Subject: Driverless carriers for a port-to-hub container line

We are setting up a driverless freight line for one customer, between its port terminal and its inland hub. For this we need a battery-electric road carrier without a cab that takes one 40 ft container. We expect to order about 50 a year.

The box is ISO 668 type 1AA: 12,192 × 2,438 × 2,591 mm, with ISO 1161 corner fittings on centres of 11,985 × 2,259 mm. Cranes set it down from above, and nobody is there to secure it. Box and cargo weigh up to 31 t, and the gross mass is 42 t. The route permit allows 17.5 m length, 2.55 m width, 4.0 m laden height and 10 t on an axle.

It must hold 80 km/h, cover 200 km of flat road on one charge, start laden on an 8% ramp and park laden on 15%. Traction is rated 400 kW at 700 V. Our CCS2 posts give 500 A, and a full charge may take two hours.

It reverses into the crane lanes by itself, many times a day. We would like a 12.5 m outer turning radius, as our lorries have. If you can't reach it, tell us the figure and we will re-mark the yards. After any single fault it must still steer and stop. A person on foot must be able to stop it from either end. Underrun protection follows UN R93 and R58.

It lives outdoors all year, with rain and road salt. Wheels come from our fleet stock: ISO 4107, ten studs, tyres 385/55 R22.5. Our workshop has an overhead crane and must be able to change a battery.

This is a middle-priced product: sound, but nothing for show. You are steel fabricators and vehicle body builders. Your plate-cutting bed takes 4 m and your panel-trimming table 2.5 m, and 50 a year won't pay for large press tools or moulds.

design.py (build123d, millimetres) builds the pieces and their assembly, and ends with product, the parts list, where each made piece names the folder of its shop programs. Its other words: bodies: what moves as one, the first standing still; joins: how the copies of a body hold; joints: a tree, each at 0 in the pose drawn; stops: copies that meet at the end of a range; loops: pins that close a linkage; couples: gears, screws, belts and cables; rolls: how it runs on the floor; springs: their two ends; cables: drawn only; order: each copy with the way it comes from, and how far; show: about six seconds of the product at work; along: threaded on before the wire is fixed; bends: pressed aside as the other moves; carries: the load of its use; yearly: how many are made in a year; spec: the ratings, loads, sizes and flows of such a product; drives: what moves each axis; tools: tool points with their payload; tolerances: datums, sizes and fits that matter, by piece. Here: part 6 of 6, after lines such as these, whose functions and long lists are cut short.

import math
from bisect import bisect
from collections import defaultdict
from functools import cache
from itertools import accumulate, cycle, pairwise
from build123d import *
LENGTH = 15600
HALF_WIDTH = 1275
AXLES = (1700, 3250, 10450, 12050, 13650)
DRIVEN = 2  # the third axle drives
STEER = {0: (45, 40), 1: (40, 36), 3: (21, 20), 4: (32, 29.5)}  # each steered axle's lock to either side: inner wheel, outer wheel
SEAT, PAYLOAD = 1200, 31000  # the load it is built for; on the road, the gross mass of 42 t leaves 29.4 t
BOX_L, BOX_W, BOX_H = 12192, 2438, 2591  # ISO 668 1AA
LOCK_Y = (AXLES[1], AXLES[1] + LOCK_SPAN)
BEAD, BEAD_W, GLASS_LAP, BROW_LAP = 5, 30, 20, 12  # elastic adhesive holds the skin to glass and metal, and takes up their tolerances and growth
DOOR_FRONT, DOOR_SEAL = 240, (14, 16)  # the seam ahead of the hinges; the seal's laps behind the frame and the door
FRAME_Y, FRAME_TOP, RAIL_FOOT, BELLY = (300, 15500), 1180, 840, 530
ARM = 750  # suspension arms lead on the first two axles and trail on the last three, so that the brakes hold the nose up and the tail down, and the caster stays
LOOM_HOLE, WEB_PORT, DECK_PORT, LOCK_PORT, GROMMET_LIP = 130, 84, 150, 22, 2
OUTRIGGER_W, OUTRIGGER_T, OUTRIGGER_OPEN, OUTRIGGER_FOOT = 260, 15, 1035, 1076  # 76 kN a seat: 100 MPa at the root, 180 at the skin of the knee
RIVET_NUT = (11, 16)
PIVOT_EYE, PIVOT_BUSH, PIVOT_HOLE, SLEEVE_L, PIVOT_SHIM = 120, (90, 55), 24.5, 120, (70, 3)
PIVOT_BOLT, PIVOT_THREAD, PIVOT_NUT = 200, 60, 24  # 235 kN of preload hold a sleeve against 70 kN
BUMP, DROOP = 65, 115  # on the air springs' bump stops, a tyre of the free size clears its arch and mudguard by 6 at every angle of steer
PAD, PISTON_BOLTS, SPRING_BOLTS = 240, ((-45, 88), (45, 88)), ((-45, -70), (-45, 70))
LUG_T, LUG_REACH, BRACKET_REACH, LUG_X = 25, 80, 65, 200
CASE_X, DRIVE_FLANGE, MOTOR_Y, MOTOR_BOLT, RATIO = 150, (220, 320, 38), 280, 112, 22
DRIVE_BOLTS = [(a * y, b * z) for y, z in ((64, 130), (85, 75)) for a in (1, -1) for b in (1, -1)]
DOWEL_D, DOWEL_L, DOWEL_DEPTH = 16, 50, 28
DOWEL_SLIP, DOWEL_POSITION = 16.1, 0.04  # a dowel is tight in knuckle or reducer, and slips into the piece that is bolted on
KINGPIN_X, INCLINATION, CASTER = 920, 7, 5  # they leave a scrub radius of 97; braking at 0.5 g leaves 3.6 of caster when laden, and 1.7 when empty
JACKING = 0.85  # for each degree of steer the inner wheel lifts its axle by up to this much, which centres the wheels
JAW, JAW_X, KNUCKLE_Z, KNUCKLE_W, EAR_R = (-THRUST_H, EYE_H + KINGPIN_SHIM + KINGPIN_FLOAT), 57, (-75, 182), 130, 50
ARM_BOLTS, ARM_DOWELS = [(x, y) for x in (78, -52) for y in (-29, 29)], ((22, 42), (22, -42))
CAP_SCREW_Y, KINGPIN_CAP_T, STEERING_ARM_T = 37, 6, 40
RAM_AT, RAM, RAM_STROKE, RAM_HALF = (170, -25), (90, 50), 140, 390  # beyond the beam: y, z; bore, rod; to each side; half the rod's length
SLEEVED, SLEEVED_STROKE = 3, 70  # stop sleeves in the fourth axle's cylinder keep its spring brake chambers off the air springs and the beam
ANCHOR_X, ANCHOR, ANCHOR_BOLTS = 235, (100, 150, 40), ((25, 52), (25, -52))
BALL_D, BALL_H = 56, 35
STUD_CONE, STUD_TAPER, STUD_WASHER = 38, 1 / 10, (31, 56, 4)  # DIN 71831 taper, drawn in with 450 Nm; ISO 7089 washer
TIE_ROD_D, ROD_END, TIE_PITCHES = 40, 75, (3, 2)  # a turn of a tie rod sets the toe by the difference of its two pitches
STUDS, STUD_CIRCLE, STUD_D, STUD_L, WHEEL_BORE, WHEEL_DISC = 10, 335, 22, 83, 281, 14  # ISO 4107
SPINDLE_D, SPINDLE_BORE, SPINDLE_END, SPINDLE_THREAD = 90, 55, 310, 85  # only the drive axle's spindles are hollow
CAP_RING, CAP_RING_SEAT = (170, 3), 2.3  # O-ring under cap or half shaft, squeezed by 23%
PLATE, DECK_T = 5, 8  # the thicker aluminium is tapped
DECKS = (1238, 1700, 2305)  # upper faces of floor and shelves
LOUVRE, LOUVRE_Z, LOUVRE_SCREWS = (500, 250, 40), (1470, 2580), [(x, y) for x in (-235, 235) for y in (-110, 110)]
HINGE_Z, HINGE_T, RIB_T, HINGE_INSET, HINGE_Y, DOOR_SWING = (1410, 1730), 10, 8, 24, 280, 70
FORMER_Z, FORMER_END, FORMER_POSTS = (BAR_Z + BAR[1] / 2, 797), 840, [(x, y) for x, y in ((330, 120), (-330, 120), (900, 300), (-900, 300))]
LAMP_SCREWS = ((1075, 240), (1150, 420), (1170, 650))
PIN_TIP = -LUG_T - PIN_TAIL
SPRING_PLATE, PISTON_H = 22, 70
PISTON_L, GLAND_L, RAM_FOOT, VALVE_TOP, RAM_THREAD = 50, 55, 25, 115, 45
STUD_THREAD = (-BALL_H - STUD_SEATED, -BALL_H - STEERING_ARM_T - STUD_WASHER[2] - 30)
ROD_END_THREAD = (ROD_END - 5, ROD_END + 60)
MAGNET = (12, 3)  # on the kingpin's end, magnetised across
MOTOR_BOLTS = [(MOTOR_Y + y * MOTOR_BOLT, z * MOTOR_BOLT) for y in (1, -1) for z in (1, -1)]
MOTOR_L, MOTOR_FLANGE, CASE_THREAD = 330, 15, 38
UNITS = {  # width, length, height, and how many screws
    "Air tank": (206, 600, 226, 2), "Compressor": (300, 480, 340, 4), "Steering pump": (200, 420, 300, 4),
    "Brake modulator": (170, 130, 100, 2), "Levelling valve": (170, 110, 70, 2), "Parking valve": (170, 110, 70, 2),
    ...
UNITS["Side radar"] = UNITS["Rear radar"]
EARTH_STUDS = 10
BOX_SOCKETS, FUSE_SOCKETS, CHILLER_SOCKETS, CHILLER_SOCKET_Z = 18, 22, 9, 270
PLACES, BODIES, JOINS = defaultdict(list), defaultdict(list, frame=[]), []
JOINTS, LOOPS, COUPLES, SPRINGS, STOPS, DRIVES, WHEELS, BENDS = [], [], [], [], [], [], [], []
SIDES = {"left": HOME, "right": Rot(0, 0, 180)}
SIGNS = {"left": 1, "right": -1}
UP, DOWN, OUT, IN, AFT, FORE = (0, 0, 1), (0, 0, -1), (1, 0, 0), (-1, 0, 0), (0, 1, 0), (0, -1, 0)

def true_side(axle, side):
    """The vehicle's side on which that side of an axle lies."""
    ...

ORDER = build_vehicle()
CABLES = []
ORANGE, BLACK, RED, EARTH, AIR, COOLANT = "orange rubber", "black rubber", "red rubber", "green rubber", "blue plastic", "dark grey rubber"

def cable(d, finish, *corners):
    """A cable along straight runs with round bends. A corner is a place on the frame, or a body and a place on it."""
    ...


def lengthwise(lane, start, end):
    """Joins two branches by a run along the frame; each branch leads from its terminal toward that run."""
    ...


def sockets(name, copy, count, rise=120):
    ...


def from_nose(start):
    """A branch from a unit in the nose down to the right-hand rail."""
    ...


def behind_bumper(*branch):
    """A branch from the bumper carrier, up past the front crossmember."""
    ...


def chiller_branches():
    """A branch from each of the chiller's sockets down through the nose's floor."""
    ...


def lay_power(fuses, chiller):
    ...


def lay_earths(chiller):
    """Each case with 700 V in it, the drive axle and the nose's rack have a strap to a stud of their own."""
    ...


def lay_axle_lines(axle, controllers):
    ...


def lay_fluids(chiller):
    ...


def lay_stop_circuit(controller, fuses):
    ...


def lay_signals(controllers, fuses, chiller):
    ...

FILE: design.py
def lay_cables():
    controllers, fuses, chiller = [sockets("Vehicle controller", k, 4, 190) for k in (0, 1)], sockets("Fuse box", 0, FUSE_SOCKETS, 200), chiller_branches()
    lay_power(fuses, chiller)
    lay_earths(chiller)
    lay_fluids(chiller)
    lay_stop_circuit(controllers[0], fuses)
    lay_signals(controllers, fuses, chiller)
    for axle in range(len(AXLES)):
        lay_axle_lines(axle, controllers)
    horn = [tuple((PLACES["Horn"][0] * Pos(x, UNITS["Horn"][1] / 2 + run, 60)).position) for x, run in ((0, 0), (0, 70), (-300, 70))]
    cable(7, BLACK, *lengthwise("24 V", from_nose(next(controllers[0])), behind_bumper(*horn)))
    return CABLES


def made(material, finish, *names, **words):
    return {name: {"folder": name.lower().replace(" ", "_"), "material": material, "finish": finish, **words} for name in names}


def bought(what, finish, material="steel", threads=None, **parts):
    """The parts of one bought unit, each with its mass in kg."""
    return {name.replace("_", " "): {"bought": what, "finish": finish, "material": material, "grams": round(1000 * kg), **({"threads": threads} if threads else {})} for name, kg in parts.items()}


def thread(d, pitch, start, end, male=False):
    return {"male": male, "d": d, "pitch": pitch, "from": list(start), "to": list(end)}


def tapped(d, pitch, places, start, end):
    return [thread(d, pitch, (x, y, start), (x, y, end)) for x, y in places]


def ride(angle):
    return {f"axle {axle + 1}": angle for axle in range(len(AXLES))}


def steering(radius):
    """All wheels roll about one point on the drive axle's line, that far to the left. The rear axles' wider locks serve for crabbing up to a crane."""
    moves = {}
    for axle in STEER:
        angle = math.degrees(math.atan((AXLES[DRIVEN] - AXLES[axle]) / (radius - SIGNS[true_side(axle, "left")] * KINGPIN_X)))
        moves |= {f"steer {axle + 1}": round(angle, 1) + 0, f"axle {axle + 1}": round(math.degrees(JACKING * abs(angle) / ARM), 2)}
    return moves


def handed(*names):
    return [f"{name} {side}" for name in names for side in SIDES]


S355, ALUMINIUM, CHASSIS, WHITE, GREY = "structural steel S355", "aluminium 5052-H32", "#26282b paint", "white paint", "#303236 plastic"
AIR_SPRING, MOTOR = f"air spring: rolling-lobe pneumatic cylinder 300 mm, 58 kN at 12 bar, with bump stop at {BUMP} and height sensor", "permanent-magnet motor 700 V 200 kW 650 Nm, liquid-cooled, with resolver and thermistors for overload protection"
REDUCER, WHEEL_SET = "twin reducer gearbox 22:1, 14.3 kNm a side", "steel wheel 22.5 x 11.75 with tyre 385/55 R22.5 162K"
PIVOT, HEADLAMP = f"rubber-metal pivot bush {PIVOT_BUSH[0]} x {SLEEVE_L} for M24", "LED headlamp 24 V 60 W"
CYLINDER = f"double-rod hydraulic cylinder {RAM[0]}/{RAM[1]} x {2 * RAM_STROKE}, 160 bar, with twin-coil proportional valve, lock valve and bypass valve"
SLEEVED_CYLINDER = f"{CYLINDER}, its stroke cut to {2 * SLEEVED_STROKE} by two stop sleeves"
RAM_THREADS = [thread(30, 1.5, (side * RAM_HALF, 0, 0), (side * (RAM_HALF - RAM_THREAD), 0, 0)) for side in (1, -1)]
BALL_JOINT, AXIAL_JOINT = (f"{kind} for heavy trucks, ball {BALL_D}, shank M24 x {pitch}" for kind, pitch in zip((f"tie rod end with taper {STUD_CONE}, 1:10,", "axial joint"), TIE_PITCHES))
ADHESIVE = f"elastic polyurethane glazing adhesive, {BEAD} thick"
PIECES = {
    **made(S355, CHASSIS, "Top plate front", "Top plate middle", "Top plate drive", "Top plate rear", "Web front", "Web middle", "Web drive", "Web knee", "Web rear", "Web tail",
           "Flange front", "Flange middle", "Flange rear", "Flange ramp", "Rear ramp", "Kink gusset", "Knee gusset", "Cross web", "Bolster web", "End web", "Deep cross web", "Cross flange",
           "Rear cross flange", "Tail cross flange", "Long cross flange", "Bolster flange", "Rear bolster flange", "Tank floor", "Pump floor", "Inverter floor",
           "Outrigger top", "Outrigger web", "Outrigger flange", "Outrigger rib", "Lock seat", "Hanger", "Hanger face", "Ramp hanger", "Ramp hanger face", "Hanger brace",
           "Rail stiffener", "Guard post", "Guard strut", "Front guard", "Rear guard", "Tail rail", "Cradle", "Cradle cap", "Pack seat", "Seat gusset", "Skirt post", "Mudguard stay",
           "Axle beam", "Axle tube", "Axle flange", "Axle gusset", "Axle end", "Suspension arm", "Arm flange", "Pivot eye", "Spring pad", "Kingpin eye", "Kingpin cap", "Tie rod",
           *handed("Steering arm")),
    **made(S355, CHASSIS, "Damper lug", "Damper bracket", threads=[thread(24, 3, (0, 0, 0), (LUG_T, 0, 0))]),
    **made(S355, CHASSIS, "Cylinder anchor", threads=tapped(20, 2.5, ANCHOR_BOLTS, 0, ANCHOR[2])),
    **made("alloy steel 42CrMo4", "zinc steel", "Damper pin", threads=[thread(24, 3, (0, 0, PIN_TIP), (0, 0, -5), True)]),
    **made("alloy steel 42CrMo4", "steel", "Kingpin", "Lock pin"),
    **made("alloy steel 42CrMo4", CHASSIS, "Knuckle", "Spindle"),
    **made("steel C45", "steel", "Bearing spacer"),
    **made("steel C45", "zinc steel", "Pivot eccentric"),
    **made("ductile iron", CHASSIS, "Hub", "Drive hub"),
    **made("phosphor bronze", "bronze", "Kingpin bush"),
    **made("steel DC01", CHASSIS, "Hub cap"),
    **made(ALUMINIUM, CHASSIS, "Mudguard", "Short mudguard", "Arch bracket", "Bay cover", "Pack cover", "Tail wall", "Rear wall", "Rear hatch"),
    **made(ALUMINIUM, "aluminium", "Lower former", "Upper former", "Nose floor", "Lower shelf", "Upper shelf", "Hoop", "Hinge arm", "Door rib", "Door head", "Door foot", "Control lid"),
    **made("aluminium 6063-T6", "aluminium", "Former post", "Lower post", "Upper post", "Door stile", "Floor beam", "Lower skirt rail", "Upper skirt rail"),
    **made("aluminium 6063-T6", CHASSIS, "Cover rib"),
    **made("ASA", WHITE, "Roof", "Nose sill", "Bumper", "Skirt middle", "Tail panel", "Arch infill",
           *handed("Pillar", "Nose side", "Quarter", "Door", "Bumper corner", "Wing", "Skirt front", "Skirt rear")),
    **made("ASA", GREY, "Arch", "Short arch", "Arch link", "Scoop end", "Narrow hook", "Wide hook", *handed("Front arch", "Skirt leg", "Tail leg")),
    **made("ABS", "black plastic", "Slot trim", "Corner insert"),
    **made("PA12", "dark grey plastic", "Control box"),
    **made("rubber EPDM", "black rubber", "Lid gasket", "Hatch gasket"),
    **made("FR4", "green plastic", "Stop board"),
    **{name: {"bought": "ISO4017 " + name.split()[1]} for name in PLACES if name.startswith("Bolt")},
    **bought(f"hexagon bolt ISO 4014 M24 x {PIVOT_BOLT}, class 10.9", "zinc steel", threads=[thread(24, 3, (0, 0, PIVOT_THREAD - PIVOT_BOLT), (0, 0, -PIVOT_BOLT), True)], Bolt_M24x200=0.82),
    **bought("all-metal lock nut ISO 7042 M24, class 10", "zinc steel", threads=tapped(24, 3, [(0, 0)], 0, PIVOT_NUT), Lock_nut_M24=0.12),
    "Thin nut M24": {"bought": "ISO4035 M24"}, "Fine nut M24": {"bought": f"ISO4035 M24x{TIE_PITCHES[1]}"},
    "Stop screw": {"bought": "ISO4762 M10x12"}, "Cap ring": {"bought": f"ORING {CAP_RING[0]}x{CAP_RING[1]}"}, "Sensor magnet": {"bought": f"MAGNET {MAGNET[0]}x{MAGNET[1]}"},
    "Tapping screw": {"bought": "TAPPING 2.9x9.5"}, "Cable gland": {"bought": "GLAND M12"}, "Dowel": {"bought": f"ISO2338 {DOWEL_D}x{DOWEL_L}"},
    **bought("lock nut M30 x 1.5, class 10", "zinc steel", threads=tapped(30, 1.5, [(0, 0)], 0, 24), Stud_nut=0.22),
    **bought("washer ISO 7089 M30, hardened to 300 HV", "zinc steel", Stud_washer=0.054),
    **bought("kingpin shim for a pin of 45, from a set of 1.5 to 2.5 in steps of 0.1", "steel", Kingpin_shim=0.07),
    **bought("pivot shim for M24, from a set of 1 to 5", "zinc steel", Pivot_shim=0.08),
    **bought("thin nut M36 x 1.5 with locking insert", "zinc steel", threads=tapped(36, 1.5, [(0, 0)], 0, 18), Thin_nut_M36=0.2),
    **bought("flush blind rivet nut M8", "zinc steel", threads=tapped(8, 1.25, [(0, 0)], 0, -RIVET_NUT[1]), Rivet_nut=0.006),
    **bought(f"grommet for a hole of {LOOM_HOLE}", "black rubber", "rubber EPDM", Loom_grommet=0.025),
    **bought(f"grommet for a hole of {LOOM_HOLE} in a wall of {OUTRIGGER_T}", "black rubber", "rubber EPDM", Bolster_grommet=0.046),
    **bought(f"grommet for a hole of {WEB_PORT}", "black rubber", "rubber EPDM", Rail_grommet=0.016),
    **bought(f"grommet for a hole of {DECK_PORT}", "black rubber", "rubber EPDM", Deck_grommet=0.027),
    **bought(f"grommet for a hole of {LOCK_PORT}", "black rubber", "rubber EPDM", Lock_grommet=0.012),
    **bought("grease nipple DIN 71412 M6", "zinc steel", threads=[thread(6, 1, (0, 0, 0), (0, 0, -5.5), True)], Grease_nipple=0.003),
    **bought("gland nut M12 x 1.5", "zinc steel", "brass", tapped(12, 1.5, [(0, 0)], 0, 3), Gland_nut=0.002),
    **bought("panel nut M22 x 1.5", "black plastic", "PA6", tapped(22, 1.5, [(0, 0)], 0, 6), Button_nut=0.003),
    **bought("shoulder screw 10 x 8.5, M8, class 12.9", "zinc steel", threads=[thread(8, 1.25, (0, 0, 0), (0, 0, -HINGE_T), True)], Hinge_pin=0.02),
    **bought("knurled wheel stud M22 x 1.5 x 83, class 10.9", "blackened steel", threads=[thread(22, 1.5, (0, 0, 42), (0, 0, STUD_L), True)], Wheel_stud=0.3),
    **bought("flanged wheel nut M22 x 1.5", "blackened steel", threads=tapped(22, 1.5, [(0, 0)], 0, 27), Wheel_nut=0.16),
    **bought(f"wheel nut guard ring for {STUDS} studs on a circle of {STUD_CIRCLE}", "#1c1d1f paint", Nut_guard=1.6),
    **bought("self-locking shaft nut M85 x 2", "blackened steel", threads=tapped(SPINDLE_THREAD, 2, [(0, 0)], 0, 16), Spindle_nut=0.45),
    **bought(WHEEL_SET, "#1c1d1f paint", Wheel=42), **bought(WHEEL_SET, "black rubber", "rubber", Tyre=64),
    **bought("taper roller bearing 33118", "steel", Bearing_cup=1.0, Bearing_cone=2.1),
    **bought("cassette seal 115 x 160 x 14", "black rubber", "rubber NBR", Hub_seal=0.35),
    **bought("kingpin roller thrust bearing 45 x 90 x 20", "steel", Thrust_race=0.25, Thrust_housing=0.3),
    **bought("ventilated brake disc 430 x 45 with speed ring", "cast iron", "cast iron", Brake_disc=33),
    **bought(PIVOT, "black rubber", "rubber NR", Pivot_bush=0.6), **bought(PIVOT, "zinc steel", Pivot_sleeve=1.8),
    **bought(AIR_SPRING, "zinc steel", threads=tapped(12, 1.75, SPRING_BOLTS, 0, 2 - SPRING_PLATE), Spring_plate=3),
    **bought(AIR_SPRING, "black plastic", threads=tapped(12, 1.75, PISTON_BOLTS, 0, 24), Spring_piston=3),
    **bought(AIR_SPRING, "black rubber", "rubber NR", Spring_bellows=2.5),
    **bought("hydraulic shock absorber, 190 mm stroke", "black paint", Damper_tube=4, Damper_rod=2.5),
    **bought(CYLINDER, "black paint", Steering_cylinder=26), **bought(CYLINDER, "chrome", threads=RAM_THREADS, Steering_ram=13),
    **bought(SLEEVED_CYLINDER, "black paint", Sleeved_cylinder=31), **bought(SLEEVED_CYLINDER, "chrome", threads=RAM_THREADS, Sleeved_ram=13),
    **bought(BALL_JOINT, "zinc steel", threads=[thread(24, TIE_PITCHES[0], (ROD_END_THREAD[0], 0, 0), (ROD_END_THREAD[1], 0, 0), True)], Rod_end=1.6),
    **bought(BALL_JOINT, "steel", threads=[thread(30, 1.5, *((0, 0, z) for z in STUD_THREAD), True)], Ball_stud=1.4),
    **bought(AXIAL_JOINT, "zinc steel", threads=[thread(24, TIE_PITCHES[1], *((0, 0, z) for z in ROD_END_THREAD), True)], Fine_rod_end=1.6),
    **bought(AXIAL_JOINT, "steel", threads=[thread(30, 1.5, (0, 0, -BALL_H), (0, 0, 5 - BALL_H - RAM_THREAD), True)], Axial_stud=1.1),
    **bought("two-channel absolute kingpin angle sensor 24 V, with grease nipple", "black plastic", "aluminium", Angle_sensor=0.25),
    **bought(REDUCER, "dark grey paint", "ductile iron", [thread(d, pitch, (side * CASE_X, y, z), (side * (CASE_X - CASE_THREAD), y, z))
                                                        for d, pitch, holes in ((20, 2.5, DRIVE_BOLTS), (12, 1.75, MOTOR_BOLTS)) for y, z in holes for side in (1, -1)], Reducer_case=120),
    **bought(REDUCER, "steel", Reducer_output=32, Reducer_input=14),
    **bought("fully floating half shaft 52 x 1200, splined", CHASSIS, Half_shaft=25),
    **bought(MOTOR, "aluminium", "aluminium", Motor_stator=48), **bought(MOTOR, "steel", Motor_rotor=24),
    **bought("worm gear motor 24 V 60 W 40 Nm, self-locking, with two limit switches", "dark grey paint", "aluminium", Lock_drive=3.2, Lock_wheel=0.9),
    **bought("lithium battery pack 700 V 75 kWh with protection, thermistors and cooling plate", "#3a3d42 paint", "aluminium", Battery_pack=450),
    **bought("radiator 50 kW in three cores, with four fans 24 V 300 W and a coolant pump, speed-controlled by bus", "black paint", "aluminium", Radiator=55),
    **bought("battery chiller 12 kW 700 V with water-cooled condenser, 7 kW heater with thermostat and thermal fuse, and coolant pump", "aluminium", "aluminium", Chiller=45),
    **bought("coolant expansion tank 7 l with filler cap 1 bar", "white plastic", "PP", Expansion_tank=1.2),
    **bought("hydraulic accumulator 4 l, 210 bar, with check valve and safety block", "black paint", Accumulator=16),
    **bought(f"earth bar, tinned copper, with {EARTH_STUDS} studs M8 and their nuts", "zinc steel", "copper", Earth_bar=2),
    **bought("rain louvre with filter mat 500 x 250, IP55", "black plastic", "PC", tapped(6, 1, LOUVRE_SCREWS, 0, 18), Louvre=1.2),
    **bought("amber side reflector, self-adhesive", "#e8861a plastic", "acrylic", Reflector=0.02),
    **bought(f"{ADHESIVE}, on a hoop", "black rubber", "rubber", Hoop_bead=0.55), **bought(f"{ADHESIVE}, on a door's foot", "black rubber", "rubber", Foot_bead=0.02),
    **bought(f"{ADHESIVE}, on a deck", "black rubber", "rubber", Deck_bead=0.02), **bought(f"{ADHESIVE}, on a former", "black rubber", "rubber", Former_bead=0.2),
    **bought("air tank 18 l, 12.5 bar, with drain valve", "black paint", Air_tank=8),
    **bought("air compressor 700 V 4 kW with dryer, relief valve and circuit protection valve", "dark grey paint", "aluminium", Compressor=42),
    **bought("hydraulic pump 700 V 11 kW, 36 l/min, with reservoir and relief valve at 160 bar", "dark grey paint", "aluminium", Steering_pump=36),
    **bought("two-channel axle brake modulator 24 V 40 W with anti-lock control, which ramps to a stop when its run signal fails", "aluminium", "aluminium", Brake_modulator=3.5),
    **bought("two-channel air suspension valve 24 V 15 W", "aluminium", "aluminium", Levelling_valve=1.5),
    **bought("bistable parking brake relay valve 24 V 15 W, which keeps its state without current", "aluminium", "aluminium", Parking_valve=1.5),
    **bought("distribution box 700 V 700 A, IP67, with fuses, traction, auxiliary and two-pole charge contactors, precharge and insulation monitor", "aluminium", "aluminium", Distribution_box=30),
    **bought("traction inverter 700 V 350 A", "aluminium", "aluminium", Inverter=15),
    **bought("converter 700 V to 28 V 4 kW", "aluminium", "aluminium", Converter=8),
    **bought("AGM battery 24 V 40 Ah with fuse", "black plastic", "PP", Supply_battery=26),
    **bought("fuse box 24 V 300 A, three isolated circuits, with main switch, IP67", "black plastic", "PA6-GF30", Fuse_box=3.5),
    **bought("driving computer 24 V 350 W, IP65, liquid-cooled", "black paint", "aluminium", Computer=8),
    **bought("vehicle controller 24 V 15 W with inertial unit and modem, IP67", "aluminium", "aluminium", Vehicle_controller=1.4),
    **bought("two-channel safety controller 24 V 3 W", "yellow plastic", "PC", Safety_controller=0.25),
    **bought("lidar 24 V 31 W", "black paint", "aluminium", Lidar=1.1),
    **bought("radar 77 GHz 24 V 5 W", "black plastic", "PBT-GF30", Radar=0.2),
    **bought("horn 24 V 50 W, IP67, to UN R28, with the low-speed and reversing tones of UN R138", "black plastic", "PBT-GF30", Horn=0.6),
    **bought("camera 24 V 3 W", "black paint", "aluminium", Camera=0.1),
    **bought("wall-mounted lidar 24 V 20 W", "black paint", "aluminium", Rear_lidar=1.0),
    **bought("wall-mounted radar 77 GHz 24 V 5 W", "black plastic", "PBT-GF30", Rear_radar=0.2),
    **bought("short-range radar 77 GHz 24 V 5 W, 150 degrees wide", "black plastic", "PBT-GF30", Side_radar=0.2),
    **bought("wall-mounted camera 24 V 3 W", "black paint", "aluminium", Rear_camera=0.1),
    **bought("LED tail lamp 24 V 12 W", "#b01818 plastic", "PC", Tail_lamp=1.0),
    **bought("LED light strip 24 V 10 W", "white plastic", "PC", Light_strip=0.15),
    **bought("charging inlet CCS2 700 V 500 A with pin thermistors and a sealed flap on an over-centre spring", "black plastic", "PA6-GF30", Charging_inlet=1.5, Inlet_flap=0.1),
    **bought("satellite and mobile aerial", "white plastic", "PC", Aerial=0.15),
    **bought("emergency stop button 22 mm, two break contacts", "red plastic", "PA6", [thread(22, 1.5, (0, 0, 0), (0, 0, -20), True)], Stop_button=0.06),
    **bought("permanent holding magnet 600 N with door contact, released by 24 V", "zinc steel", Door_latch=0.7), **bought("armature for holding magnet", "zinc steel", Door_striker=0.3),
    **bought("rubber mount 75 x 50, two threads M12", "black rubber", "rubber NR", [thread(12, 1.75, (0, 0, z), (0, 0, z + 18)) for z in (0, DECKS[0] - DECK_T - FRAME_TOP - 18)], Nose_mount=0.45),
    **bought("curved black-printed glass 5 mm with a lead hole, lower pane", "#07090d paint", "glass", Face_lower=18), **bought("curved black-printed glass 5 mm with clear sensor fields, heated 24 V 120 W, upper pane", "#07090d paint", "glass", Face_upper=30),
    "Container": {"bought": "ISO 668 container 1AA, 40 ft", "finish": "#2c4468 paint", "material": "steel", "grams": 3750000, "prop": True}}
for side, sign in SIGNS.items():
    PIECES |= bought(f"air disc caliper with service chamber type 20 and speed sensor, {side}", "dark grey paint", "cast iron", **{f"Caliper_{side}": 37})
    PIECES |= bought(f"air disc caliper with service and spring chamber type 20/24 and speed sensor, {side}", "dark grey paint", "cast iron", **{f"Spring_caliper_{side}": 43})
    PIECES |= bought(f"blind-spot camera 24 V 3 W with gasket, {side}", "black plastic", "PC", **{f"Side_camera_{side}": 0.15})
    PIECES |= bought(f"LED side marker 24 V 1 W with gasket, {side}", "#e8861a plastic", "PC", **{f"Side_marker_{side}": 0.04})
    PIECES |= bought(f"{ADHESIVE}, round the face's {side} half", "black rubber", "rubber", **{f"Face_bead_{side}": 0.6})
    PIECES |= bought(f"{ADHESIVE}, round the {side} window", "black rubber", "rubber", **{f"Window_bead_{side}": 0.3})
    PIECES |= bought(f"self-adhesive sponge strip {sum(DOOR_SEAL)} x {BEAD}, round the {side} door", "black rubber", "rubber EPDM", **{f"Door_seal_{side}": 0.18})
    PIECES |= bought(f"self-adhesive sponge strip 45 x {BEAD}, on the {side} door's front edge", "black rubber", "rubber EPDM", **{f"Door_lip_{side}": 0.1})
    PIECES |= bought(f"{ADHESIVE}, on the {side} door's frame", "black rubber", "rubber", **{f"Door_bead_{side}": 0.4})
    PIECES |= bought(f"curved black-printed glass 5 mm with a clear sensor field, heated 24 V 40 W, {side} window", "#07090d paint", "glass", **{f"Window_{side}": 9})
    PIECES |= bought(f"{HEADLAMP}, {side}", "#55595e plastic", "PC", tapped(6, 1, [(sign * x, y) for x, y in LAMP_SCREWS], FORMER_Z[0] + DECK_T, FORMER_Z[0] + DECK_T + 16), **{f"Headlamp_{side}": 3.5})
    PIECES |= bought(f"{HEADLAMP}, {side}", "clear", "PC", **{f"Headlamp_lens_{side}": 0.6})


def dowelled(face, places, z):
    """A piece that seats on the face through that point, with its dowels' holes at that height."""
    return {"general": "ISO 2768-mK", "datums": [list(face)], "features": [{"at": [x, y, z], "size": "H7", "position": DOWEL_POSITION} for x, y in places]}


product = {
    "name": "Driverless container carrier",
    "yearly": 50,
    "pieces": PIECES,
    "bodies": dict(BODIES),
    "joins": JOINS,
    "joints": JOINTS,
    "stops": STOPS,
    "loops": LOOPS,
    "couples": COUPLES,
    "springs": SPRINGS,
    "bends": BENDS,
    "drives": DRIVES,
    "rolls": {"along": list(FORE), "wheels": WHEELS},
    "tools": [{"on": "Lock seat-1", "at": [0, sum(LOCK_Y) / 2, SEAT], "payload_kg": PAYLOAD}],
    "carries": [{"on": [f"Lock seat-{k + 1}" for k in range(4)], "newtons": round(9.81 * PAYLOAD, -3)}],

    # 700 V, 600 A peak: six packs, each fused, feed the distribution box by orange two-core cables; each pack's monitor has its own lead.
    #   Its traction contactors feed two inverters (two cables of 70 mm2, 290 A). Ahead of them, auxiliary contactors that the stop circuit leaves shut
    #   feed two converters, the compressor, the chiller and two steering pumps, each by its own fuse and two-core cable.
    #   It is charged through the inlet by two cables of 150 mm2 (500 A, 38 W/m each), an earth and a pilot; a charge contactor in each pole keeps the pins dead
    #   until a plug is locked in. Each case on this rail has a strap to a stud of its own on an earth bar.
    #   Each inverter drives one motor by three phase cables (70 mm2, 350 A peak) and reads its resolver and thermistors by a fourth cable.
    # 28 V, 280 A: two converters charge three batteries through the fuse box, each by a red and a black cable.
    #   From there, each behind its own fuse, two-core cables feed the five brake modulators, both computers, both vehicle controllers and the stop board,
    #   and a red and a black cable of 10 mm2 (fuse 70 A) feed the radiator's fans and pump (55 A).
    #   Each modulator reads its two wheel speeds, and by one lead each works its axle's levelling valve, which reads the ride heights, and its parking valve.
    #   Each vehicle controller has its own bus to the computers and modulators, one coil of every steering valve and one channel of every angle sensor.
    #   The first also reaches the four lock motors (2.5 A) and their limit switches, the lamps, the horn, the heaters in the glass, the four door magnets with their contacts
    #   and the aerial, and by bus the inverters, pumps, compressor, chiller and radiator. An open door or lock, or a plug in the inlet, keeps it from driving off.
    #   Each lidar, radar and camera has its own powered data cable to one of the two computers.
    # Stop circuit, 24 V, 1.3 A: all four buttons lie in both channels of the stop board, in series with the safety controller's outputs.
    #   Either relay, dropping, opens the traction contactors and takes the run signal from the modulators. On their own supplies these then ramp the service brakes
    #   to 0.35 g in a second, under anti-lock control, and set the spring brakes only once the wheels stand. The pumps run on, so that it steers until it stands.
    # Air, 12 bar: three brake circuits, each with a tank and a battery of its own, serve axles 1 and 4, 2 and 5, and 3; a modulator has a port for each wheel.
    #   The fourth tank feeds the parking valves of axles 3 and 4, which keep their state without current; the last two feed the front and the rear levelling valves.
    # Oil, 160 bar: one pump and its accumulator steer axles 1 and 4, the other pair axles 2 and 5. An accumulator holds a full lock of both its axles without power;
    #   if a circuit loses its oil, its bypass valves let those axles trail on their caster, and the other circuit steers.
    # Coolant: the radiator cools inverters, motors and the chiller's condenser; the chiller cools or warms the packs by a loop of their own,
    #   and each computer by a branch of that loop. Each loop is filled and bled in the chiller, from an expansion tank on the shelf above; the flow carries the branches' air there.
    # Each line to a wheel end or an axle hangs in a loop that is a fifth longer, or more, than full lock with full bump or droop asks.
    "cables": lay_cables(),
    "spec": {"size": [2 * HALF_WIDTH, LENGTH, SEAT + BOX_H], "grams": 11000000, "volts": 700, "watts": 400000},
    "tolerances": {"Knuckle": dowelled((-EAR_R, 0, KNUCKLE_Z[0]), ARM_DOWELS, KNUCKLE_Z[0] + DOWEL_DEPTH / 2),
                   **{f"Steering arm {side}": dowelled((0, EAR_R, STEERING_ARM_T / 2), [(sign * x, y) for x, y in ARM_DOWELS], 0) for side, sign in SIGNS.items()}},
    "order": ORDER,
    "show": [{"move": {f"lock {end} {side}": 90 for end in ("front", "rear") for side in SIDES}, "seconds": 1},
             {"move": ride(4), "seconds": 0.7}, {"move": ride(0), "seconds": 0.7},
             {"light": True, "move": {"roll": 3000}, "seconds": 1.5},
             {"move": {"roll": 4500, **steering(12000)}, "seconds": 1.2}, {"move": {"roll": 6000, **steering(-12000)}, "seconds": 1.4},
             {"move": {"roll": 7000, **steering(math.inf)}, "seconds": 1}],
}
